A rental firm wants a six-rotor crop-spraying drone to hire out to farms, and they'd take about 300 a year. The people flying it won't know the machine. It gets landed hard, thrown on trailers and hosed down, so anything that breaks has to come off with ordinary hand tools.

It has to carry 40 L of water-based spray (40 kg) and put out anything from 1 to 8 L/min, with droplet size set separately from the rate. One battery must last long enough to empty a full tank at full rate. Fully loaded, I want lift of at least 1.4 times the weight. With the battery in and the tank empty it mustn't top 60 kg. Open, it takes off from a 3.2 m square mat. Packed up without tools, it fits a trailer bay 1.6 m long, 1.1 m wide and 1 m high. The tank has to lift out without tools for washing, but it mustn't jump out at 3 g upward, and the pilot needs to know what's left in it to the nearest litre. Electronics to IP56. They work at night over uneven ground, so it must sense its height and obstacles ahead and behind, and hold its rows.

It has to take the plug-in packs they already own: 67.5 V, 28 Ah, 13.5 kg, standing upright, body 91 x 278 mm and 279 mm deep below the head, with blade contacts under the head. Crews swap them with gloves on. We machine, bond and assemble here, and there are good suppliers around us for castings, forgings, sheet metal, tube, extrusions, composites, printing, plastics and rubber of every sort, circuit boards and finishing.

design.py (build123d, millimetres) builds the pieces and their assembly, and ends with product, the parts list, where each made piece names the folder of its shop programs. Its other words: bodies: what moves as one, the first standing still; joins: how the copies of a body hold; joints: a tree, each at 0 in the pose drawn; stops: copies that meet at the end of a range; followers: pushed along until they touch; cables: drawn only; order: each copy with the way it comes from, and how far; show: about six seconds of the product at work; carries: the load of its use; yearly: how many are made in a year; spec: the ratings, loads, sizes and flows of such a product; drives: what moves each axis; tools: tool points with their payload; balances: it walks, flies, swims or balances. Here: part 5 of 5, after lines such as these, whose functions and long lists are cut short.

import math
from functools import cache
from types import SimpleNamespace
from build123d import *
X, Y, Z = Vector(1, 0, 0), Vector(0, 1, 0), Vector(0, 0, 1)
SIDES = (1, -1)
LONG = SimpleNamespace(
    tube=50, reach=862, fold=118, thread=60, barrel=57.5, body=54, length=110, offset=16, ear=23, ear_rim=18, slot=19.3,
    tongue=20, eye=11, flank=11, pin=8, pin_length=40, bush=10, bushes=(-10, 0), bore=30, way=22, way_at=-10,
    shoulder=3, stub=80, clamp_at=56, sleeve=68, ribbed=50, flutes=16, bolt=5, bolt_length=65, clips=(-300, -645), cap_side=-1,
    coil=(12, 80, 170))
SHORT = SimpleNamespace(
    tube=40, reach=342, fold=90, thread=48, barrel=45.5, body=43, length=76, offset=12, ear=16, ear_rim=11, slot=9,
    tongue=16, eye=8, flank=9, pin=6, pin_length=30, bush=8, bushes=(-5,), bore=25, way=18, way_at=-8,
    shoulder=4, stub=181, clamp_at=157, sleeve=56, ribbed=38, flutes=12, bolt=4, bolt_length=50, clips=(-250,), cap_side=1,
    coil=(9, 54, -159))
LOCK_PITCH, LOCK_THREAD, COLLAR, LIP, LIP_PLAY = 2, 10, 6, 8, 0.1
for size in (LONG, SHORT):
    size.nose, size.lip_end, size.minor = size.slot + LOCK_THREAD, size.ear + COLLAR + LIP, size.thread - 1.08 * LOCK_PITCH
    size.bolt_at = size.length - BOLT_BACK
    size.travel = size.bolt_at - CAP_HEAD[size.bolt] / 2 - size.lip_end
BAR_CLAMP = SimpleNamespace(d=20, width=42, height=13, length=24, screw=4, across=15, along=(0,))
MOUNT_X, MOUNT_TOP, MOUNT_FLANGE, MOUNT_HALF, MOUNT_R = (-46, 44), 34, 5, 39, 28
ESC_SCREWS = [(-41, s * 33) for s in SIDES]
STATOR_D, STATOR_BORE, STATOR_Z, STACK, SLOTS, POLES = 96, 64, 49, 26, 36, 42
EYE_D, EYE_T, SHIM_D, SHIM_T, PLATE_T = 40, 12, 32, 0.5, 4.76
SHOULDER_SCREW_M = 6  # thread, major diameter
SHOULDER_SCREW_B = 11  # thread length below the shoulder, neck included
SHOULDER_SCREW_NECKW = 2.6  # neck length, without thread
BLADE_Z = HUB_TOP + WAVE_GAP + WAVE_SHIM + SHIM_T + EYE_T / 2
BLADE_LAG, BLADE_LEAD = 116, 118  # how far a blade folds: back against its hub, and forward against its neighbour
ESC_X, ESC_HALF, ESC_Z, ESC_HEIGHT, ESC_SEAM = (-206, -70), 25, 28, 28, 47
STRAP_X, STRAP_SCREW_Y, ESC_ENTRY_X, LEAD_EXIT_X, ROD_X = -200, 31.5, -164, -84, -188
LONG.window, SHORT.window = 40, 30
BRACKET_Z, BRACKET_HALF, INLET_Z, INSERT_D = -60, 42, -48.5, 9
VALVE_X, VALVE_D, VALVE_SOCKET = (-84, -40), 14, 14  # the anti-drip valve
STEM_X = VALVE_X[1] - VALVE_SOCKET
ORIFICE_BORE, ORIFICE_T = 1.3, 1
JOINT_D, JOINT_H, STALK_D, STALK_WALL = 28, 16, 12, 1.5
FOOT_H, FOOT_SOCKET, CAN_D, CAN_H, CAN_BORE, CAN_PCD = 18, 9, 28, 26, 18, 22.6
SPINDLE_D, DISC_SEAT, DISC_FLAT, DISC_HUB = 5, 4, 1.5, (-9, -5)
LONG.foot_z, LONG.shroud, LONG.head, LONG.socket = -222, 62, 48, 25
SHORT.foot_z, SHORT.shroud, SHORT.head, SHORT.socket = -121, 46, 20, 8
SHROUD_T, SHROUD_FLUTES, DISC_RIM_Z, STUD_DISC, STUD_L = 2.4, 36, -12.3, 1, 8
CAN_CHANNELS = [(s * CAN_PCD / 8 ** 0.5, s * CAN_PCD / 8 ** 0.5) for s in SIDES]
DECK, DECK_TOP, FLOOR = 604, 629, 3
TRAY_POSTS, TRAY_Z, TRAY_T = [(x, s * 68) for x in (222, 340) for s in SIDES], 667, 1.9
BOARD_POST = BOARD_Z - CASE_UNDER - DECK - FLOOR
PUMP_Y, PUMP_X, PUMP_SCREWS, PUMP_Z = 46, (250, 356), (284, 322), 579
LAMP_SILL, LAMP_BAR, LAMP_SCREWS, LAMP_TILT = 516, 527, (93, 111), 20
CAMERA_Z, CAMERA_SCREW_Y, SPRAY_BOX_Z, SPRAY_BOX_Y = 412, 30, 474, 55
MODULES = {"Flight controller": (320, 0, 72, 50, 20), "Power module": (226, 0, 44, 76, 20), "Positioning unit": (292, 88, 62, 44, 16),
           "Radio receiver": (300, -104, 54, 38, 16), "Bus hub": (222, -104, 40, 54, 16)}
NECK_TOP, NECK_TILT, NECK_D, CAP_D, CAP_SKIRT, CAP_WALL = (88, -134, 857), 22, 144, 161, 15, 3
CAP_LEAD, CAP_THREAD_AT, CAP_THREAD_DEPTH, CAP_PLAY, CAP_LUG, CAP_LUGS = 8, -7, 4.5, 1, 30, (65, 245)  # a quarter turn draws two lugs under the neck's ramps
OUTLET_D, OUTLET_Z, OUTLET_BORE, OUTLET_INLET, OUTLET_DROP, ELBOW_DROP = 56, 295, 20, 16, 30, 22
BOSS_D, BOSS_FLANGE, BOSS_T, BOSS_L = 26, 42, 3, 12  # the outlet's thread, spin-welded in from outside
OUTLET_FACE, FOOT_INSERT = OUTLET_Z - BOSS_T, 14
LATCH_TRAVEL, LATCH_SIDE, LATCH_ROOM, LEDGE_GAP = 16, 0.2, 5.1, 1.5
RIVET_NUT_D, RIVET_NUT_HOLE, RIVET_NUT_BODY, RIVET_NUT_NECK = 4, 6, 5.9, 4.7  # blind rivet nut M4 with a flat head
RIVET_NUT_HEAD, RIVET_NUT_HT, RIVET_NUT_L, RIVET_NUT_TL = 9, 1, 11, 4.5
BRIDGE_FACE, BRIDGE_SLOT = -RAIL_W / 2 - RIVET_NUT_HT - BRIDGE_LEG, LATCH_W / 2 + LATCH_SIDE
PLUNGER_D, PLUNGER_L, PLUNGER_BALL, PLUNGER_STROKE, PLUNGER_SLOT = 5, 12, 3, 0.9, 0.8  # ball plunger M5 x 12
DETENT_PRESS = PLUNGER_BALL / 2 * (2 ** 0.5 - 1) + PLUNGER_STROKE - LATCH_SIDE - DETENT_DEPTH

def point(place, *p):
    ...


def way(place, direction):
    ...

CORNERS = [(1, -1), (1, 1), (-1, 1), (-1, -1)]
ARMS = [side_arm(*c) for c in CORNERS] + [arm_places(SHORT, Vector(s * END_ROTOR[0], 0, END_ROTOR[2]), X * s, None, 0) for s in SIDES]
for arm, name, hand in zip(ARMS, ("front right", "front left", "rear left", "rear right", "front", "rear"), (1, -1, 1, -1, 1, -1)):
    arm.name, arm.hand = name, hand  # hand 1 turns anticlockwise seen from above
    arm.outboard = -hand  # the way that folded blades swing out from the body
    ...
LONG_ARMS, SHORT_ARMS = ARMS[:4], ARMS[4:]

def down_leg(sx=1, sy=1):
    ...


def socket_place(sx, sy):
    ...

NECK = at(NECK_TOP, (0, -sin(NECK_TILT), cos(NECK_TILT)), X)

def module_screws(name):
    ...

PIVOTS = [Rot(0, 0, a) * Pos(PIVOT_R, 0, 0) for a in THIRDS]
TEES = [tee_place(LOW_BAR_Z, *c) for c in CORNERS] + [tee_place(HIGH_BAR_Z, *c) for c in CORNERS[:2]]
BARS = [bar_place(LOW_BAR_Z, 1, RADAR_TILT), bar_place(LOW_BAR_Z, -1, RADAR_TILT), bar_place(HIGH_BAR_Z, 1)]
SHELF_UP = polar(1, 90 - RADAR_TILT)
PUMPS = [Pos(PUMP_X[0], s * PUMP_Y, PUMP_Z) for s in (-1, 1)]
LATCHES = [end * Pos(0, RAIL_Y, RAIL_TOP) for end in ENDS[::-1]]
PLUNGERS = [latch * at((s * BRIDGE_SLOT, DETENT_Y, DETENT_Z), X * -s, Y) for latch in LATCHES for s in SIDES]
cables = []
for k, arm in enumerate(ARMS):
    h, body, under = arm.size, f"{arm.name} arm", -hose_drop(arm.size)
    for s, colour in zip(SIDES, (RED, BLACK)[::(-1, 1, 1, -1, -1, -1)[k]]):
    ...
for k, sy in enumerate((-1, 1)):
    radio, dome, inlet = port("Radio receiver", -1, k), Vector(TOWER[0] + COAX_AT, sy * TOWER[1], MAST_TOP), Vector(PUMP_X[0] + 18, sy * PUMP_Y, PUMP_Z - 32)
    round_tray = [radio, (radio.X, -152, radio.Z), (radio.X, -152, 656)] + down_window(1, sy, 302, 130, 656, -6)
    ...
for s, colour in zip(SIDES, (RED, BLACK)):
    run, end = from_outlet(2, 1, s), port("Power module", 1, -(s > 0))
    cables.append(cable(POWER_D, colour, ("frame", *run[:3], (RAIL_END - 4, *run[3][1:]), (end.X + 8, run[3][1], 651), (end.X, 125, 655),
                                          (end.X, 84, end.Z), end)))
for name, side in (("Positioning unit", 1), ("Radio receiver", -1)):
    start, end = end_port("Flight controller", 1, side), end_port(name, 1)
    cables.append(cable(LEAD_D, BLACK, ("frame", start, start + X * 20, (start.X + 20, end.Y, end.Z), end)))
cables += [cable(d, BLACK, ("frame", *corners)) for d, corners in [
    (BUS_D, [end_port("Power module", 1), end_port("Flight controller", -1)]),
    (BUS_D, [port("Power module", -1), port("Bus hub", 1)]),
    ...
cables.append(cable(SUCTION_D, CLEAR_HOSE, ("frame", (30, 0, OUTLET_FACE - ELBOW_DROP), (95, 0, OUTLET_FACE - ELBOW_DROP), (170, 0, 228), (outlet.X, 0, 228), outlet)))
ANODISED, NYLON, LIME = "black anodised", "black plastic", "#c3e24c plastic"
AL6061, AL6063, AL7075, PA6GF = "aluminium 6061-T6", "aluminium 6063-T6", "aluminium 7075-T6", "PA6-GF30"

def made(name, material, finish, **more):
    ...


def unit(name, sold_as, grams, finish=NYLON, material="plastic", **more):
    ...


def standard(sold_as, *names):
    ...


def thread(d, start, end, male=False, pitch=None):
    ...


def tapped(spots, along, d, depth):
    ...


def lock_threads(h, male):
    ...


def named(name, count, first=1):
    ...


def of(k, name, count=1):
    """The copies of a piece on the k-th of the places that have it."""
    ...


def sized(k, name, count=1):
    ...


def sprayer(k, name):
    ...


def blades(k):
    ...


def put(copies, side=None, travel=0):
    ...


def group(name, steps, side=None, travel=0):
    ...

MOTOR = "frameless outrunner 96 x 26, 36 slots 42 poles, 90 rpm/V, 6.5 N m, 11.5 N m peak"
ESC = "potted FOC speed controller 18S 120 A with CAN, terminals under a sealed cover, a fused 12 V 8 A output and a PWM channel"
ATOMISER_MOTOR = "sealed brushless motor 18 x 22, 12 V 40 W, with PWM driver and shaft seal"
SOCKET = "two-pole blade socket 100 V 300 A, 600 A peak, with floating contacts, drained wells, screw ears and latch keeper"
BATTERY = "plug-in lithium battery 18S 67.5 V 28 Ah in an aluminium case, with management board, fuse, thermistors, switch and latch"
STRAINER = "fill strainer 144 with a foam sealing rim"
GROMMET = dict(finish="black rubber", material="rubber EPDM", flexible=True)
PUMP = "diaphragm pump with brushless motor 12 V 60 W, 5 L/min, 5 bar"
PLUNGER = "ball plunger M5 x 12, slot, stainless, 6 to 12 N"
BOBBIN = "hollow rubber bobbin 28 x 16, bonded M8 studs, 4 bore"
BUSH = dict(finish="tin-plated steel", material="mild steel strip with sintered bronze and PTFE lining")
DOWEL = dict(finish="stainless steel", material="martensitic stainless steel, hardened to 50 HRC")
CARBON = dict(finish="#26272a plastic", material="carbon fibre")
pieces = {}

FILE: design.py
for entry in [
    made("Front frame", AL7075, ANODISED), made("Rear frame", AL7075, ANODISED), made("Side rail", AL6061, ANODISED), made("Rail tie", AL6061, ANODISED),
    made("Front claw", PA6GF, NYLON), made("Rear claw", PA6GF, NYLON), made("Claw liner", "rubber EPDM", "black rubber"), made("Cell saddle", AL6061, ANODISED),
    made("Skid loop", AL6061, ANODISED), made("Skid pad", "rubber EPDM", "black rubber"), made("Leg socket", AL6061, ANODISED),
    made("Low crossbar", AL6061, ANODISED), made("High crossbar", AL6061, ANODISED), made("Tee cap", PA6GF, NYLON), made("Tee body", PA6GF, NYLON),
    made("Bar clamp", AL6063, ANODISED), made("Radar shelf", "aluminium 5052-H32", ANODISED), made("Lamp frame", "ASA", NYLON),
    made("Avionics tray", "aluminium 5052-H32", ANODISED), made("Distribution board", "FR4", "green plastic"),
    made("Board cover", "PC-ABS V0", NYLON), made("Board tray", "PC-ABS V0", NYLON),
    made("Socket seal", "foam", "black rubber"),  # closed-cell EPDM
    made("Right guide", "PA12", NYLON), made("Left guide", "PA12", NYLON), made("Antenna mast", AL6061, "aluminium"),
    made("Nose cover", "ASA", LIME), made("Chin shell", "ASA", NYLON), made("Tail cover", "ASA", LIME),
    made("Tank", "HDPE", "white plastic"), made("Tank cap", "PP", NYLON), made("Tank latch", AL7075, ANODISED), made("Latch bridge", AL6061, ANODISED),
    made("Root saddle", AL6061, ANODISED), made("Root cap", AL6061, ANODISED),
    made("Long root", AL7075, ANODISED, threads=lock_threads(LONG, True)), made("Short root", AL7075, ANODISED, threads=lock_threads(SHORT, True)),
    made("Long knuckle", AL7075, ANODISED), made("Short knuckle", AL7075, ANODISED),
    made("Long sleeve", AL6061, ANODISED, threads=lock_threads(LONG, False)), made("Short sleeve", AL6061, ANODISED, threads=lock_threads(SHORT, False)),
    made("Long clip", "rubber EPDM", "black rubber"), made("Short clip", "rubber EPDM", "black rubber"), made("Long strap", PA6GF, NYLON),
    made("Short strap", PA6GF, NYLON), made("Long entry gasket", "rubber EPDM", "black rubber"), made("Short entry gasket", "rubber EPDM", "black rubber"),
    made("Reducing bush", AL6061, ANODISED), made("Motor mount", AL6063, ANODISED), made("Lamp lens", "PC", "#505255 plastic"),
    made("Lamp board", "FR4", "white plastic"),
    made("Motor base", AL6061, ANODISED), made("Bearing spacer", AL6061, "aluminium"), made("Bell spacer", "stainless steel 303", "stainless steel"),
    made("Inner spacer", "stainless steel 303", "stainless steel"), made("Can gasket", "rubber EPDM", "black rubber"),
    made("Blade bush", "phosphor bronze", "bronze"), made("Blade sleeve", "stainless steel 303", "stainless steel"), made("Blade tang", AL7075, ANODISED),
    made("Motor shaft", "stainless steel 420", "stainless steel"), made("Bell cap", AL6061, ANODISED), made("Prop hub", AL7075, ANODISED),
    made("Hub plate", AL7075, ANODISED),
    made("CCW blade", "PA6-CF30", "#38393b plastic"), made("CW blade", "PA6-CF30", "#38393b plastic"),  # carbon-filled, against flutter
    made("Nozzle bracket", PA6GF, NYLON), made("Stalk head", AL6061, ANODISED), made("Long stalk", AL6061, ANODISED), made("Short stalk", AL6061, ANODISED),
    made("Short stalk head", AL6061, ANODISED), made("Stalk foot", AL6061, ANODISED), made("Atomiser can", AL6061, "aluminium"), made("Large shroud", "acetal (POM)", NYLON),
    made("Small shroud", "acetal (POM)", NYLON),
    made("Large disc", "acetal (POM)", NYLON), made("Small disc", "acetal (POM)", NYLON),
    unit("Long tube", "roll-wrapped carbon tube 50 x 47, cut and drilled", 305, **CARBON),
    unit("Short tube", "roll-wrapped carbon tube 40 x 37, cut and drilled", 98, **CARBON),
    unit("Stator", MOTOR, 416, "steel", "electrical steel"), unit("Winding", MOTOR, 250, "copper", "copper"),
    unit("Magnet ring", MOTOR, 235, "blackened steel", "steel and NdFeB"),
    unit("Speed controller", ESC, 170, ANODISED, "aluminium",
         threads=tapped([(x, y, MOUNT_TOP) for x, y in ESC_SCREWS], Z, 3, 4) + tapped([(STRAP_X, s * STRAP_SCREW_Y, ESC_Z) for s in SIDES], Z, 3, 6)),
    unit("Controller board", ESC, 55, "green plastic", "FR4"),
    unit("Atomiser motor", ATOMISER_MOTOR, 18, "steel", "steel"),
    unit("Atomiser rotor", ATOMISER_MOTOR, 8, "stainless steel", "stainless steel",
         threads=[thread(3, (0, 0, DISC_HUB[0] - CAN_H + 0.3), (0, 0, DISC_HUB[0] - CAN_H - 5), True)]),
    unit("Atomiser seal", ATOMISER_MOTOR, 1, "black rubber", "rubber FKM"),
    unit("Drip valve", "spring-loaded anti-drip valve with 80 mesh filter, opens at 0.35 bar, push-in 8 mm at both ends", 7, material="acetal (POM)"),
    unit("Orifice plate", "stainless orifice plate 8 x 1, bore 1.3, with a bonded sealing rim", 0.3, "stainless steel", "stainless steel 316"),
    unit("Vent valve", "umbrella valve 20, for a 3 mm hole", 0.5, "black rubber", "silicone"),
    *[unit(f"{size} entry grommet", "rubber grommet for a 25 mm hole, 19 bore", 2, **GROMMET) for size in ("Long", "Short")],
    *[unit(f"{size} exit grommet", "rubber grommet for a 5 mm hole, 3 bore", 0.2, **GROMMET) for size in ("Long", "Short")],
    unit("Tower grommet", "rubber grommet for a 35 mm hole, 28 bore", 5, **GROMMET),
    unit("Long bolt sleeve", "nylon spacer 5.3 x 8, cut to length", 1.5, material="PA6"), unit("Short bolt sleeve", "nylon spacer 4.3 x 7, cut to length", 1, material="PA6"),
    unit("Rubber joint", BOBBIN, 8, "white rubber", "silicone"),
    unit("Joint stud", BOBBIN, 7, "stainless steel", "stainless steel", threads=[thread(8, (0, 0, 0), (0, 0, STUD_L), True)]),
    unit("Pump", PUMP, 290, threads=tapped([(x - PUMP_X[0], 0, DECK - PUMP_Z) for x in PUMP_SCREWS], -Z, 4, 9)), unit("Pump rotor", PUMP, 70, "steel", "steel"),
    unit("Flow meter", "two-channel ultrasonic flow meter 12 V, 0.3 to 10 L/min", 90, threads=tapped([(0, s * BAR_CLAMP.across, 0) for s in SIDES], Z, 4, 12)),
    unit("Meter pipe", "polyurethane tube 12 x 8", 5, "clear", "polyurethane"), unit("Y fitting", "push-in Y fitting for 12 mm tube", 28),
    unit("Outlet filter", "bulkhead tank outlet M20 x 1.5 with 50 mesh filter and self-closing push-in elbow", 35, "light grey plastic", "PP",
         threads=[thread(OUTLET_BORE, (0, 0, 0), (0, 0, 11.5), True, 1.5)]),
    unit("Outlet boss", "spin-weld tank boss M20 x 1.5", 5, "white plastic", "HDPE", threads=[thread(OUTLET_BORE, (0, 0, 0), (0, 0, BOSS_L), pitch=1.5)]),
    unit("Outlet gasket", "flat gasket 20 x 36 x 2", 2, "black rubber", "rubber EPDM"),
    unit("Fill strainer", STRAINER, 42, "white plastic", "PP"), unit("Strainer rim", STRAINER, 1, "black rubber", "closed-cell EPDM foam"),
    unit("Foot insert", "knurled blind heat-set insert M8, 14 x 14", 12, "stainless steel", "stainless steel",
         threads=tapped([(0, 0, 0)], Z, 8, FOOT_INSERT - 1.5)),
    unit("Tank foot", "conical rubber foot 46 x 62, M8 stud", 57, "black rubber", "rubber EPDM", threads=[thread(8, (0, 0, 0), (0, 0, 11), True)]),
    unit("Load cell", "compression load cell 50 kg, sealed", 38, ANODISED, "aluminium"),
    unit("Rivet nut", "blind rivet nut M4, flat head, sheet 0.5-3, stainless", 1.4, "stainless steel", "stainless steel",
         threads=tapped([(0, 0, RIVET_NUT_HT - RIVET_NUT_L)], Z, RIVET_NUT_D, RIVET_NUT_TL)),
    unit("Latch plunger", PLUNGER, 1.4, "stainless steel", "stainless steel", threads=[thread(PLUNGER_D, (0, 0, -PLUNGER_L), (0, 0, 0), True)]),
    unit("Latch ball", PLUNGER, 0.11, "stainless steel", "hardened stainless steel"),
    unit("Radar", "millimetre-wave radar module 12 V 2 W, CAN", 90, threads=tapped([(0, s * BAR_CLAMP.across, 0) for s in SIDES], Z, 4, 12)),
    unit("Camera", "pilot camera 12 V 3 W", 95, threads=tapped([(0, s * CAMERA_SCREW_Y, CAMERA_Z) for s in SIDES], -Z, 4, 9)),
    *[unit(name, f"{name.lower()}: sealed LED work lamp 12 V 20 W", 60, "#2c2d30 plastic", "aluminium",
           threads=tapped([(s * x, LAMP_SILL, 0) for x in LAMP_SCREWS], -Y, 3, 7))
      for name, s in zip(("Left lamp", "Right lamp"), SIDES)],
    unit("Spray module", "spray controller 12 V with CAN, fused outputs for two pumps, lamps and camera", 95,
         threads=tapped([(s * SPRAY_BOX_Y, 0, 0) for s in SIDES], -Z, 3, 8)),
    *[unit(name, sold_as, grams, "dark grey plastic", threads=tapped(module_screws(name), Z, 3, 7)) for name, (sold_as, grams) in zip(MODULES, [
        ("flight controller with dual IMU, 5 V 3 W", 85), ("power module 18S to 12 V 30 A and 5 V 5 A, fused", 130), ("dual-antenna RTK receiver 5 V 2 W", 50),
        ("2.4 GHz control and video receiver 12 V 4 W", 35), ("CAN hub with load cell inputs 12 V", 40)])],
    unit("Positioning antenna", "helical GNSS antenna, M6 stud, push-on MMCX socket underneath", 25, threads=[thread(6, (0, 0, 0), (0, 0, -12), True)]),
    unit("Rod antenna", "2.4 GHz rod antenna with tube band", 14),
    unit("Battery", BATTERY, 13500, "#a4a6aa plastic", "aluminium"), unit("Battery latch", BATTERY, 2, material="PA6"),
    unit("Battery socket", SOCKET, 65), unit("Socket contact", SOCKET, 7, "copper", "silver-plated copper alloy"),
    unit("Power socket", "XT90PW board socket, 45 A, 90 A peak", 9, "yellow plastic"),
    *[unit(name, f"XT90 plug for 10 AWG leads, overmoulded with a sealing boot{cut}", 11, "black rubber", "rubber EPDM")
      for name, cut in (("Power plug", ""), ("Tail plug", ", trimmed where it lies on the board"))],
    unit("Tray post", "aluminium hexagon standoff M4 x 60", 5, "aluminium", "aluminium", threads=tapped([(0, 0, 0)], Z, 4, TRAY_Z - DECK - FLOOR)),
    unit("Board post", "aluminium hexagon standoff M3 x 35", 2, "aluminium", "aluminium", threads=tapped([(0, 0, 0)], Z, 3, BOARD_POST)),
    unit("Mast stud", "stainless stud M6 x 20", 4, "stainless steel", "stainless steel", threads=[thread(6, (0, 0, 0), (0, 0, 20), True)]),
    unit("Long pin", "hardened dowel pin 8 m6 x 40, stainless C1, ISO 8734", 15.8, **DOWEL),
    unit("Short pin", "hardened dowel pin 6 m6 x 30, stainless C1, ISO 8734", 6.7, **DOWEL),
    unit("Long bush", "wrapped composite bush 8 x 10 x 10", 2.1, **BUSH), unit("Short bush", "wrapped composite bush 6 x 8 x 10", 1.6, **BUSH),
    unit("Blade shim", "nylon friction washer 10.2 x 32 x 0.5", 0.4, material="PA6"),
    unit("Wave washer", "wave spring washer 10 x 16 x 0.2, for 10 mm shaft, 30 N", 0.187, "stainless steel", "stainless spring steel 301", flexible=True),
    unit("Wave shim", "shim ring 10 x 16 x 0.2, stainless, DIN 988", 0.192, "stainless steel", "stainless steel"),
    unit("Blade bolt", "shoulder screw 8 x 25, M6, ISO 7379, 12.9", 17.1, "blackened steel", "alloy steel 12.9",
         threads=[thread(SHOULDER_SCREW_M, (0, 0, -SHOULDER_SCREW_NECKW), (0, 0, -SHOULDER_SCREW_B), True)]),
    unit("Shaft washer", "large washer ISO 7093 M5 x 15", 1.5, "stainless steel", "stainless steel"),
    {"Long ring": {"bought": "ORING 53.5x1.5"}, "Short ring": {"bought": "ORING 42.5x1.5"}, "Bracket insert": {"bought": "INSERT M8x8"}},
    {name: {"bought": "BEARING 6901"} for name in ("Bearing outer ring", "Bearing inner ring")},
    standard("ISO4762 M5x20", "Rail screw"), standard("ISO4762 M5x30", "Socket screw"), standard("ISO4762 M5x40", "Cradle screw"),
    standard("ISO2338 4x8", "Root dowel"), standard("ISO7089 M6", "Blade washer"), standard("ISO7040 M6", "Blade nut"),
    standard("ISO4762 M5x35", "Long saddle screw", "Root screw"),
    standard("ISO4762 M5x65", "Long bolt"), standard("ISO4762 M4x50", "Short bolt"), standard("ISO4762 M4x35", "Bar screw"),
    standard("ISO4762 M4x25", "Pinch screw"),
    standard("ISO4762 M4x16", "Cell screw", "Camera screw", "Hub screw"),
    standard("ISO4762 M4x10", "Motor screw", "Pump screw", "Bracket screw"),
    standard("ISO7380 M6x20", "Tie screw"), standard("ISO4762 M3x16", "Lamp screw"), standard("ISO10511 M3", "Disc nut"),
    standard("ISO4762 M3x8", "Controller screw"), standard("ISO7380 M5x10", "Shaft screw"), standard("ISO7380 M4x35", "Leg bolt"),
    standard("ISO7380 M4x10", "Shelf screw", "Tray screw", "Guide screw", "Set screw"), standard("ISO7380 M3x35", "Can screw"),
    standard("ISO7380 M3x25", "Spray module screw"), standard("ISO7380 M3x30", "Case screw"), standard("ISO7380 M4x16", "Bridge screw"),
    standard("ISO7380 M3x8", "Module screw", "Board screw"), standard("ISO7380 M3x6", "Cover screw"), standard("TAPPING 3.5x13", "Tee screw"),
    standard("TAPPING 4.2x16", "Lamp frame screw"), standard("ISO7040 M5", "Long nut"), standard("ISO10511 M4", "Leg nut", "Short nut"),
]:
    pieces |= entry

bodies, joins, joints, stops, followers, drives = {"frame": ["Front frame-1"]}, [], [], [], [], []
arm_steps, blade_steps = [], []
CROSSING = 70  # a front side arm waits here while the rear one swings over it
SWUNG, PARKED = 40, 20  # how far folded blades point outside their side arm while it swings, and once it is parked


def join(how, first, others):
    joins.extend([first[0] if isinstance(first, list) else first, other, how] for other in others)


def hinge(name, on, moves, place, spot, axis, **more):
    joints.append({"name": name, "type": "hinge", "on": on, "moves": moves, "at": tuple(point(place, *spot)), "axis": tuple(way(place, axis)), **more})


def blade_range(arm):
    return sorted((-arm.hand * BLADE_LAG, arm.hand * BLADE_LEAD))


def folded_blades(arm, turned):
    """The rotor turned and its two outer blades laid beside the third."""
    low, high = blade_range(arm)
    return {f"{arm.name} rotor spin": turned, f"{arm.name} blade 1 pivot": min(high - 1, 120), f"{arm.name} blade 3 pivot": max(low + 1, -120)}


def unlocked(arm):
    """Five turns take the sleeve off the root's thread, and it slides on out along the knuckle."""
    return {f"{arm.name} lock.turn": LOCK_THREAD / LOCK_PITCH * 360, f"{arm.name} lock.slide": arm.size.travel}


for k, arm in enumerate(ARMS):
    h, n = arm.size, arm.name
    up, out, left, pin_way = way(arm.unit, Z), way(arm.unit, X), way(arm.unit, Y), way(arm.hinge, Y)
    root, knuckle, sleeve, tube, strap = (sized(k, name)[0] for name in ("root", "knuckle", "sleeve", "tube", "strap"))
    bushes, clips = sized(k, "bush", len(h.bushes)), sized(k, "clip", len(h.clips))
    extras = of(k, "Rod antenna") if k < 2 else of(k - 4, "Reducing bush") if k > 3 else []
    outer, inner, shims, studs = of(k, "Bearing outer ring", 2), of(k, "Bearing inner ring", 2), of(k, "Blade shim", 6), of(k, "Joint stud", 2)
    grommets = sized(k, "entry grommet") + sized(k, "exit grommet")
    ring, gasket, head = sized(k, "ring"), sized(k, "entry gasket"), of(k, "Stalk head") if h is LONG else of(k - 4, "Short stalk head")
    pivots = {name: of(k, name, 3) for name in ("Blade bolt", "Blade sleeve", "Wave washer", "Wave shim", "Blade washer", "Blade nut")}
    one = lambda *names: [copy for name in names for copy in of(k, name)]

    bodies[f"{n} arm"] = [knuckle, tube, strap, *grommets, *bushes, *clips, *extras, *outer, *sized(k, "bolt"), *sized(k, "nut"), *of(k, "Pinch screw", 2),
                          *of(k, "Controller screw", 4), *gasket, *sized(k, "bolt sleeve"), *one("Set screw"),
                          *of(k, "Motor screw", 4), *of(k, "Bracket screw", 2),
                          *one("Motor mount", "Lamp lens", "Lamp board", "Speed controller", "Controller board",
                          "Motor base", "Stator", "Winding", "Bearing spacer", "Nozzle bracket", "Bracket insert", "Drip valve", "Orifice plate", "Rubber joint"),
                          studs[0]]
    bodies[f"{n} sleeve"] = [sleeve, *ring]
    bodies[f"{n} rotor"] = [*inner, *shims, *of(k, "Hub screw", 3), *sum(pivots.values(), []),
                            *one("Inner spacer", "Bell spacer", "Motor shaft", "Bell cap", "Magnet ring", "Shaft washer", "Shaft screw", "Prop hub",
                                 "Hub plate")]
    bodies[f"{n} stalk"] = [*sized(k, "stalk"), *sprayer(k, "shroud"), *of(k, "Can screw", 2),
                            *head, *one("Stalk foot", "Can gasket", "Atomiser can", "Atomiser motor", "Atomiser seal"), studs[1]]
    bodies[f"{n} disc"] = sprayer(k, "disc") + one("Atomiser rotor", "Disc nut")

    seat = one("Root saddle") if h is LONG else [f"{n.title()} frame-1"]
    join("clamp", root, seat + one("Root cap"))
    join("press", seat, one("Root dowel"))
    join("glue", root, sized(k, "pin"))  # retaining compound, which leaves no hoop stress in the ears; the sleeve shuts it in
    join("press", knuckle, bushes)
    join("glue", tube, [knuckle] + extras * (k > 3))  # the cross bolt backs the bond as a shear pin, and is only snugged
    join("snap", tube, grommets)
    join("press", tube, clips)
    join("clamp", tube, extras * (k < 2))
    join("clamp", one("Motor mount"), extras if k > 3 else [tube])
    join("glue", one("Lamp lens"), one("Lamp board", "Motor mount"))  # bedded in silicone, which a knife parts
    join("press", one("Motor base"), outer)
    join("glue", one("Motor base"), one("Stator"))
    join("press", one("Motor shaft"), one("Bell cap") + inner)
    join("press", one("Bell cap"), one("Magnet ring"))  # with retaining compound
    join("glue", sized(k, "stalk"), head + one("Stalk foot"))
    join("glue", one("Atomiser can"), one("Atomiser motor"))
    join("press", one("Nozzle bracket"), one("Bracket insert"))  # knurled and set hot; both of the rubber joint's studs get thread sealant
    join("press", one("Nozzle bracket"), one("Drip valve"))  # the collet of a push-in fitting grips the stem
    for screws, holder in ((one("Shaft screw"), "Motor shaft"), (of(k, "Hub screw", 3), "Bell cap"), (of(k, "Motor screw", 4), "Motor base")):
        join("glue", one(holder), screws)  # medium threadlocker, which a key undoes; every other metal thread without a lock nut has it too

    after = unlocked(arm)
    if h is LONG:
        other = ARMS[3 - k]
        front, rear = (arm, other) if k < 2 else (other, arm)
        after |= unlocked(other) | folded_blades(front, SWUNG * front.outboard) | folded_blades(rear, SWUNG * rear.outboard)
        after |= {f"{other.name} fold": h.fold if arm is front else CROSSING}
    hinge(f"{n} fold", "frame", f"{n} arm", arm.hinge, (h.offset, 0, 0), Y, range=[0, h.fold], after=after, holds_by=[sleeve, root])
    joints.append({"name": f"{n} lock", "type": "turn-slide", "on": f"{n} arm", "moves": f"{n} sleeve", "at": tuple(arm.hinge.position), "axis": tuple(out),
                   "range": [0, h.travel], "holds_by": [*ring, knuckle]})
    hinge(f"{n} rotor spin", f"{n} arm", f"{n} rotor", arm.unit, (0, 0, STATOR_Z), Z)
    hinge(f"{n} stalk flex", f"{n} arm", f"{n} stalk", arm.unit, (0, 0, BRACKET_Z - JOINT_H), Y, range=[-25, 25],
          flexes=one("Rubber joint")[0])  # the rubber bends to every side
    hinge(f"{n} disc spin", f"{n} stalk", f"{n} disc", arm.unit, (0, 0, h.foot_z - CAN_H / 2), Z)
    stops += [{"joint": f"{n} fold", "at": 0, "between": [knuckle, root]},
              {"joint": f"{n} fold", "at": h.fold, "between": [knuckle, root]},
              {"joint": f"{n} lock.slide", "at": 0, "between": [sleeve, knuckle]},
              {"joint": f"{n} lock.slide", "at": h.travel, "between": [sleeve, *sized(k, "bolt")]}]
    drives += [{"joint": f"{n} rotor spin", "by": one("Stator", "Magnet ring"), "rated": 6.5, "peak": 11.5, "speed": 27000},
               {"joint": f"{n} disc spin", "by": one("Atomiser motor", "Atomiser rotor"), "rated": 0.02, "peak": 0.04, "speed": 72000}]
    propeller = [put(one("Prop hub")), put(pivots["Blade bolt"], -up, 40), *[put(pivots[name], up, 35) for name in ("Blade sleeve", "Wave washer", "Wave shim")]]
    for b, (leaf, bush, tang) in enumerate(zip(blades(k), of(k, "Blade bush", 3), of(k, "Blade tang", 3))):
        bodies[f"{n} blade {b + 1}"] = [leaf, bush, tang]
        join("press", tang, [bush])
        join("overmould", leaf, [bush, tang])
        hinge(f"{n} blade {b + 1} pivot", f"{n} rotor", f"{n} blade {b + 1}", arm.unit * PIVOTS[b], (0, 0, BLADE_Z), Z, range=blade_range(arm),
              holds_by=[shims[b], leaf])
        propeller += [put(shims[b], up, 35), *group(f"{n} blade {b + 1}", [put(tang), put(bush, up, EYE_T), put(leaf, up, 20)], up, 35), put(shims[b + 3], up, 20)]
    propeller += [put(one("Hub plate"), up, 20), put(pivots["Blade washer"], up, 15), put(pivots["Blade nut"], up, 15)]
    blade_steps += [*group(f"{n} propeller", propeller, up, 20), put(of(k, "Hub screw", 3), up, 35)]

    bell = [put(one("Bell cap")), put(one("Motor shaft"), up, 60), put(one("Magnet ring"), -up, 30), put(one("Bell spacer"), -up, 50)]
    motor = [put(one("Motor base")), put(one("Stator", "Winding"), up, 40), put([outer[1], inner[1]], -up, 45),
             put(one("Bearing spacer", "Inner spacer"), -up, 40), put([outer[0], inner[0]], -up, 15),
             *group(f"{n} bell", bell, up, 60), put(one("Shaft washer"), -up, 10), put(one("Shaft screw"), -up, 20)]
    atomiser = [put(one("Atomiser can")), put(one("Atomiser motor", "Atomiser rotor", "Atomiser seal"), -up, 30), put(sprayer(k, "shroud"), -up, 20),
                put(one("Can gasket"), up, 10), put(one("Stalk foot"), up, 15), put(of(k, "Can screw", 2), -up, 45), put(sprayer(k, "disc"), -up, 15),
                put(one("Disc nut"), -up, 15),
                put(sized(k, "stalk"), up, 20), put(head, up, 35)]
    along = h.reach + 60
    bracket = [put(one("Nozzle bracket")), put(one("Bracket insert"), -up, 15),
               *group(f"{n} valve", [put(one("Drip valve")), put(one("Orifice plate"), out, 20)], -out, 20)]
    bushed = [put(knuckle), *[put(bush, pin_way * s, 40) for bush, s in zip(bushes, (-1, 1))]]
    steps = [put(root), *group(f"{n} knuckle", bushed, out, 60), put(sized(k, "pin"), pin_way, 60),
             *group(f"{n} sleeve", [put(sleeve), put(ring, out, 10)], out, h.length + h.nose + 10),
             *group(f"{n} tube", [put(tube), put(sized(k, "bolt sleeve"), -out, h.length)], out, h.length),
             put(sized(k, "bolt"), pin_way, 80), put(sized(k, "nut"), -pin_way, 20),
             *[put(copy, out, along) for copy in clips[::-1] + [strap] + extras], put(one("Motor mount"), out, 100), put(one("Set screw"), left * arm.hand, 15),
             *[put(copy, way(arm.tube, Z) * s, 25) for copy, s in zip(grommets, SIDES)],
             *group(f"{n} lamp", [put(one("Lamp lens")), put(one("Lamp board"), -out, 10)], out, 20), put(of(k, "Pinch screw", 2), -left, 35),
             put(gasket, up, 30), put(one("Speed controller", "Controller board"), up, 30), put(of(k, "Controller screw", 4), -up, 15), *group(f"{n} motor", motor, up, 20),
             put(of(k, "Motor screw", 4), -up, 20),
             *group(f"{n} bracket", bracket, -up, 15), put(of(k, "Bracket screw", 2), -up, 15), put(one("Rubber joint") + studs, -up, 15),
             *group(f"{n} atomiser", atomiser, -up, 15)]
    side = Z * h.cap_side
    if h is LONG:
        arm_steps += [*group(f"{n} saddle", [put(seat), put(one("Root dowel"), -side, 15)], side, 40), put(sized(k, "saddle screw", 4), -side, 45)]
    else:
        arm_steps.append(put(one("Root dowel"), side, 25))
    arm_steps += [*group(f"{n} arm", steps, side, 40), put(one("Root cap"), side, 30),
                  put(of(k, "Root screw", 4) if h is LONG else of(k - 4, "Cradle screw", 4), side, 45)]

for k, side in enumerate(("right", "left")):
    bodies[f"{side} pump rotor"] = of(k, "Pump rotor")
    hinge(f"{side} pump", "frame", f"{side} pump rotor", PUMPS[k], (70, 0, 0), X)
    drives.append({"joint": f"{side} pump", "by": of(k, "Pump") + of(k, "Pump rotor"), "rated": 0.15, "peak": 0.3, "speed": 21000})

latch_steps, latches_open = [], {}
for k, (side, place) in enumerate(zip(("right", "left"), LATCHES)):
    name, out, (latch,), (bridge,) = f"{side} tank latch", way(place, Y), of(k, "Tank latch"), of(k, "Latch bridge")
    nuts, screws, plungers, balls = (of(k, piece, 2) for piece in ("Rivet nut", "Bridge screw", "Latch plunger", "Latch ball"))
    bodies[name], latches_open[latch] = [latch], tuple(out * LATCH_TRAVEL)
    join("crimp", of(k, "Side rail"), nuts)
    join("glue", bridge, plungers)  # medium threadlocker keeps their noses flush with the slot
    joints.append({"name": name, "type": "slide", "on": "frame", "moves": name, "at": tuple(place.position), "axis": tuple(out), "range": [0, LATCH_TRAVEL],
                   "holds_by": [balls[0], latch]})
    stops += [{"joint": name, "at": end, "between": [latch, bridge]} for end in (0, LATCH_TRAVEL)]
    fitted = [put(bridge)]
    for n, (plunger, ball, seat) in enumerate(zip(plungers, balls, PLUNGERS[2 * k:]), 1):
        detent, back = f"{side} detent {n}", way(seat, -Z)
        bodies[detent] = [ball]
        joints.append({"name": detent, "type": "slide", "on": "frame", "moves": detent, "at": tuple(seat.position), "axis": tuple(back),
                       "range": [-DETENT_PRESS, PLUNGER_STROKE - DETENT_PRESS]})
        followers.append({"joint": detent, "between": [ball, latch], "toward": -1})
        fitted.append(put([plunger, ball], back, 20))
    latch_steps += [put(nuts, -out, 15), put(latch, Z, 10), *group(f"{side} bridge", fitted, Z, 50), put(screws, -out, 25)]

CLAW_COPIES = named("Front claw", 2) + named("Rear claw", 2)
LOOP_OF = [f"Skid loop-{1 + (sy > 0)}" for _, sy in CORNERS]
BAR_COPIES = ["Low crossbar-1", "Low crossbar-2", "High crossbar-1"]
for k in range(4):
    join("glue", CLAW_COPIES[k], of(k, "Claw liner"))
    join("press", LOOP_OF[k], of(k, "Skid pad"))
    join("press", "Tank-1", of(k, "Foot insert"))  # knurled and set hot in a blind pocket, so that no hole pierces the floor
    join("rests", "Tank-1", of(k, "Load cell"))  # the cells' bases and the ties keep it within 3 mm, and it lifts out only with both latches open
    join("clamp", f"Side rail-{1 + (CORNERS[k][1] > 0)}", of(k, "Cell saddle") + of(k, "Load cell"))
for k in range(6):
    for half in of(k, "Tee cap") + of(k, "Tee body"):
        join("clamp", half, [LOOP_OF[k % 4], BAR_COPIES[k // 2]])
for k, bar in enumerate(BAR_COPIES):
    join("clamp", bar, of(k, "Bar clamp", 2))
for pipe in named("Meter pipe", 2):
    join("press", pipe, ["Flow meter-1", "Y fitting-1"])  # the collets of push-in fittings grip it
join("press", "Tank cap-1", ["Vent valve-1"])
join("snap", "Tank cap-1", ["Tank-1"])  # the lugs click over the neck's pips
join("weld", "Tank-1", ["Outlet boss-1"])
join("snap", "Nose cover-1", named("Tower grommet", 2))
join("glue", "Distribution board-1", ["Board cover-1", "Board tray-1"])  # bedded in silicone, which also closes the gaps round the sockets
join("snap", "Battery latch-1", ["Battery socket-1"])
join("glue", "Battery socket-1", ["Socket seal-1"])
for socket, plug in zip(named("Power socket", 7), named("Power plug", 6) + ["Tail plug-1"]):
    join("press", socket, [plug])
join("solder", "Distribution board-1", ["Battery socket-1", *named("Power socket", 7)])
join("rests", "Battery-1", ["Right guide-1", "Left guide-1"])
join("rests", "Strainer rim-1", ["Tank-1"])  # the cap squeezes it onto the neck's lip


def padded(loop):
    pads = [f"Skid pad-{k + 1}" for k in range(4) if LOOP_OF[k] == loop]
    return [put(loop), *({"put": [pad], "along": loop} for pad in pads)]


gear = padded("Skid loop-1")
for k in (0, 3, 4):
    face = way(TEES[k], Z)
    gear += [put(of(k, "Tee body"), -face, 20), put(BAR_COPIES[k // 2], face, 25), put(of(k, "Tee cap"), face, 20), put(of(k, "Tee screw", 2), face, 15)]
gear += group("left skid", padded("Skid loop-2"), Y, 30)
for k in (1, 2, 5):
    face = way(TEES[k], Z)
    gear += [put(of(k, "Tee body"), -face, 20), put(of(k, "Tee cap"), face, 20), put(of(k, "Tee screw", 2), face, 15)]
for k, corner in enumerate(CORNERS):
    bolt = way(socket_place(*corner), X)
    gear += [put(of(k, "Leg socket"), -down_leg(*corner), 40), put(of(k, "Leg bolt"), bolt, 45), put(of(k, "Leg nut"), -bolt, 15)]
for k, (bar, carried) in enumerate(zip(BARS, ("Radar-1", "Radar-2", "Flow meter-1"))):
    out = way(bar, X) * (-1 if k == 2 else 1)
    near, far = of(k, "Bar clamp", 2)[::-1 if k == 2 else 1]
    gear += [put(near, out, 20), put(far, -out, 20), put(carried, out, 20)]
    gear += [put("Radar shelf-1", -out, 20)] * (k == 0) + [put(of(k, "Bar screw", 2), -out, 45)]
gear += [put("Radar-3", -Z, 15), put(named("Shelf screw", 2), way(BARS[0], SHELF_UP), 15), put(named("Meter pipe", 2), -Z, 20), put("Y fitting-1", -Z, 20)]

order = [put("Front frame-1"), put(named("Side rail", 2), -X, 70), put("Rear frame-1", -X, 70), put(named("Rail tie", 2), -Z, 15),
         put(named("Tie screw", 8), -Z, 25)]
for k, (_, sy) in enumerate(CORNERS):
    order += [*group(f"claw {k + 1}", [put(CLAW_COPIES[k]), put(of(k, "Claw liner"), X, 30)], Y * sy, 20), put(of(k, "Rail screw", 2), Y * sy, 30)]

order += [
    *latch_steps, put(named("Cell saddle", 4), -Z, 60), put(named("Load cell", 4), Z, 20), put(named("Cell screw", 8), Z, 25),
    put(named("Tray post", 4) + named("Board post", 4), Z, 30), put(named("Tray screw", 8)[::2] + named("Board screw", 4), -Z, 15),
    *arm_steps,
    put(of(0, "Pump") + of(0, "Pump rotor"), -Z, 20), put(of(1, "Pump") + of(1, "Pump rotor"), -Z, 20), put(named("Pump screw", 4), Z, 30),
    *group("landing gear", gear, -Z, 30), put(named("Socket screw", 8), Z, 40),
    *group("lamps", [put("Lamp frame-1"), put(["Left lamp-1", "Right lamp-1"], X, 25), put(named("Lamp screw", 4), Z, 20),
                     put("Camera-1", -Z, 15), put(named("Camera screw", 2), Z, 25), put("Spray module-1", -X, 20),
                     put(named("Spray module screw", 2), X, 35)], X, 120), put(named("Lamp frame screw", 4), Z, 30),
    *group("distribution", [put("Distribution board-1"), put(["Battery socket-1", *named("Socket contact", 2)], Z, 15), put(named("Power socket", 6), Z, 15),
                            put("Power socket-7", -Z, 15), put("Board tray-1", -Z, 15), put("Board cover-1", Z, 45), put("Socket seal-1", Z, 10),
                            put("Tail plug-1", -X, 35)], Z, 20),
    put(named("Case screw", 4), Z, 35), put(named("Power plug", 3), -Y, 15), put(named("Power plug", 3, 4), Y, 15),
    put(["Right guide-1", "Left guide-1"], Z, 30), put(named("Guide screw", 4), Z, 15),
    *group("avionics", [put("Avionics tray-1"), put([f"{name}-1" for name in MODULES], Z, 15), put(named("Module screw", 10), -Z, 15)], Z, 20),
    put(named("Tray screw", 8)[1::2], Z, 15),
    put(named("Mast stud", 2), Z, 20), put(named("Antenna mast", 2), Z, 20),
    put(named("Positioning antenna", 2), Z, 20), put("Chin shell-1", Z, 250),
    *group("nose", [put("Nose cover-1"), put(named("Tower grommet", 2), Z, 10)], Z, 250), put("Tail cover-1", Z, 110),
    put(named("Cover screw", 2), X, 12), put(named("Cover screw", 2, 3), -X, 12), *[put(f"Cover screw-{5 + k}", Y * sy, 12) for k, (_, sy) in enumerate(CORNERS)],
    {"group": "tank", "steps": [put("Tank-1"), put(named("Foot insert", 4), -Z, 20), put(named("Tank foot", 4), -Z, 20), put("Outlet boss-1", -Z, 15),
                                put("Outlet gasket-1", -Z, 10), put("Outlet filter-1", -Z, 40),
                                put(["Fill strainer-1", "Strainer rim-1"], way(NECK, Z), 60),
                                {"group": "cap", "steps": [put("Tank cap-1"), put("Vent valve-1", -way(NECK, Z), 10)]},
                                {"put": ["@cap"], "path": [tuple(way(NECK, Z) * rise) for rise in (CAP_LEAD / 4, 25)], "lead": CAP_LEAD, "at": NECK_TOP}]},
    put("@tank", Z, 560) | {"aside": latches_open},
    *blade_steps, put(["Battery-1", "Battery latch-1"], Z, 360),
]

TURNS, PEAK_THRUST, LATCH_LOAD = 1080, 245, 640  # the latches are rated for the full tank at 3 g
spraying, packing, parking = {"right pump": 1440, "left pump": 1440}, {}, {}
for arm in ARMS:
    spun, crosses = TURNS * arm.hand, arm.size is LONG
    spraying |= {f"{arm.name} rotor spin": spun, f"{arm.name} disc spin": 2 * TURNS}
    packing |= unlocked(arm) | folded_blades(arm, spun + SWUNG * crosses * arm.outboard)
    parking |= {f"{arm.name} rotor spin": spun + PARKED * arm.outboard} if crosses else {}
show = [{"move": spraying, "seconds": 3, "steady": True}, {"move": packing, "seconds": 1},
        {"move": {f"{arm.name} fold": CROSSING if arm.size is LONG else SHORT.fold for arm in ARMS[:2] + SHORT_ARMS}, "seconds": 0.8},
        {"move": {f"{arm.name} fold": LONG.fold for arm in ARMS[2:4]}, "seconds": 0.9},
        {"move": {f"{arm.name} fold": LONG.fold for arm in ARMS[:2]}, "seconds": 0.5}, {"move": parking, "seconds": 0.6}]

product = {
    "name": "Spraying hexacopter", "yearly": 300, "pieces": pieces, "bodies": bodies, "joins": joins, "joints": joints, "stops": stops,
    "cables": cables, "drives": drives, "tools": [{"on": "Tank-1", "at": [0, 0, 560], "payload_kg": 40}], "balances": True, "order": order, "show": show,
    "followers": followers, "carries": [{"on": ["Tank-1"], "newtons": 400}],
    "spec": {"grams": 44200, "size": [None, None, 890], "volts": 67.5, "ip": 56,
             "loads": [{"on": f"Prop hub-{k + 1}", "newtons": PEAK_THRUST, "way": [0, 0, 1]} for k in (0, 4)]
             + [{"on": "Tank latch-1", "newtons": LATCH_LOAD, "way": [0, 0, 1], "at": tuple(point(LATCHES[0], 0, BRIDGE_FACE - LATCH_TRAVEL, 0))}],
             "flows": [{"of": "water", "in": [0, 0, OUTLET_FACE + OUTLET_INLET], "out": [26, 0, OUTLET_FACE - ELBOW_DROP], "bore": 7},
                       {"of": "water", "in": tuple(point(ARMS[4].unit, VALVE_X[0] + 4, 0, INLET_Z)), "bore": ORIFICE_BORE - 0.1,
                        "out": tuple(point(ARMS[4].unit, STEM_X + 4, 0, INLET_Z))},
                       {"of": "water", "in": tuple(point(ARMS[4].unit, STEM_X + 4, 0, INLET_Z)), "bore": 2,
                        "out": tuple(point(ARMS[4].unit, *CAN_CHANNELS[0], SHORT.foot_z - CAN_H - 1))}]},
}
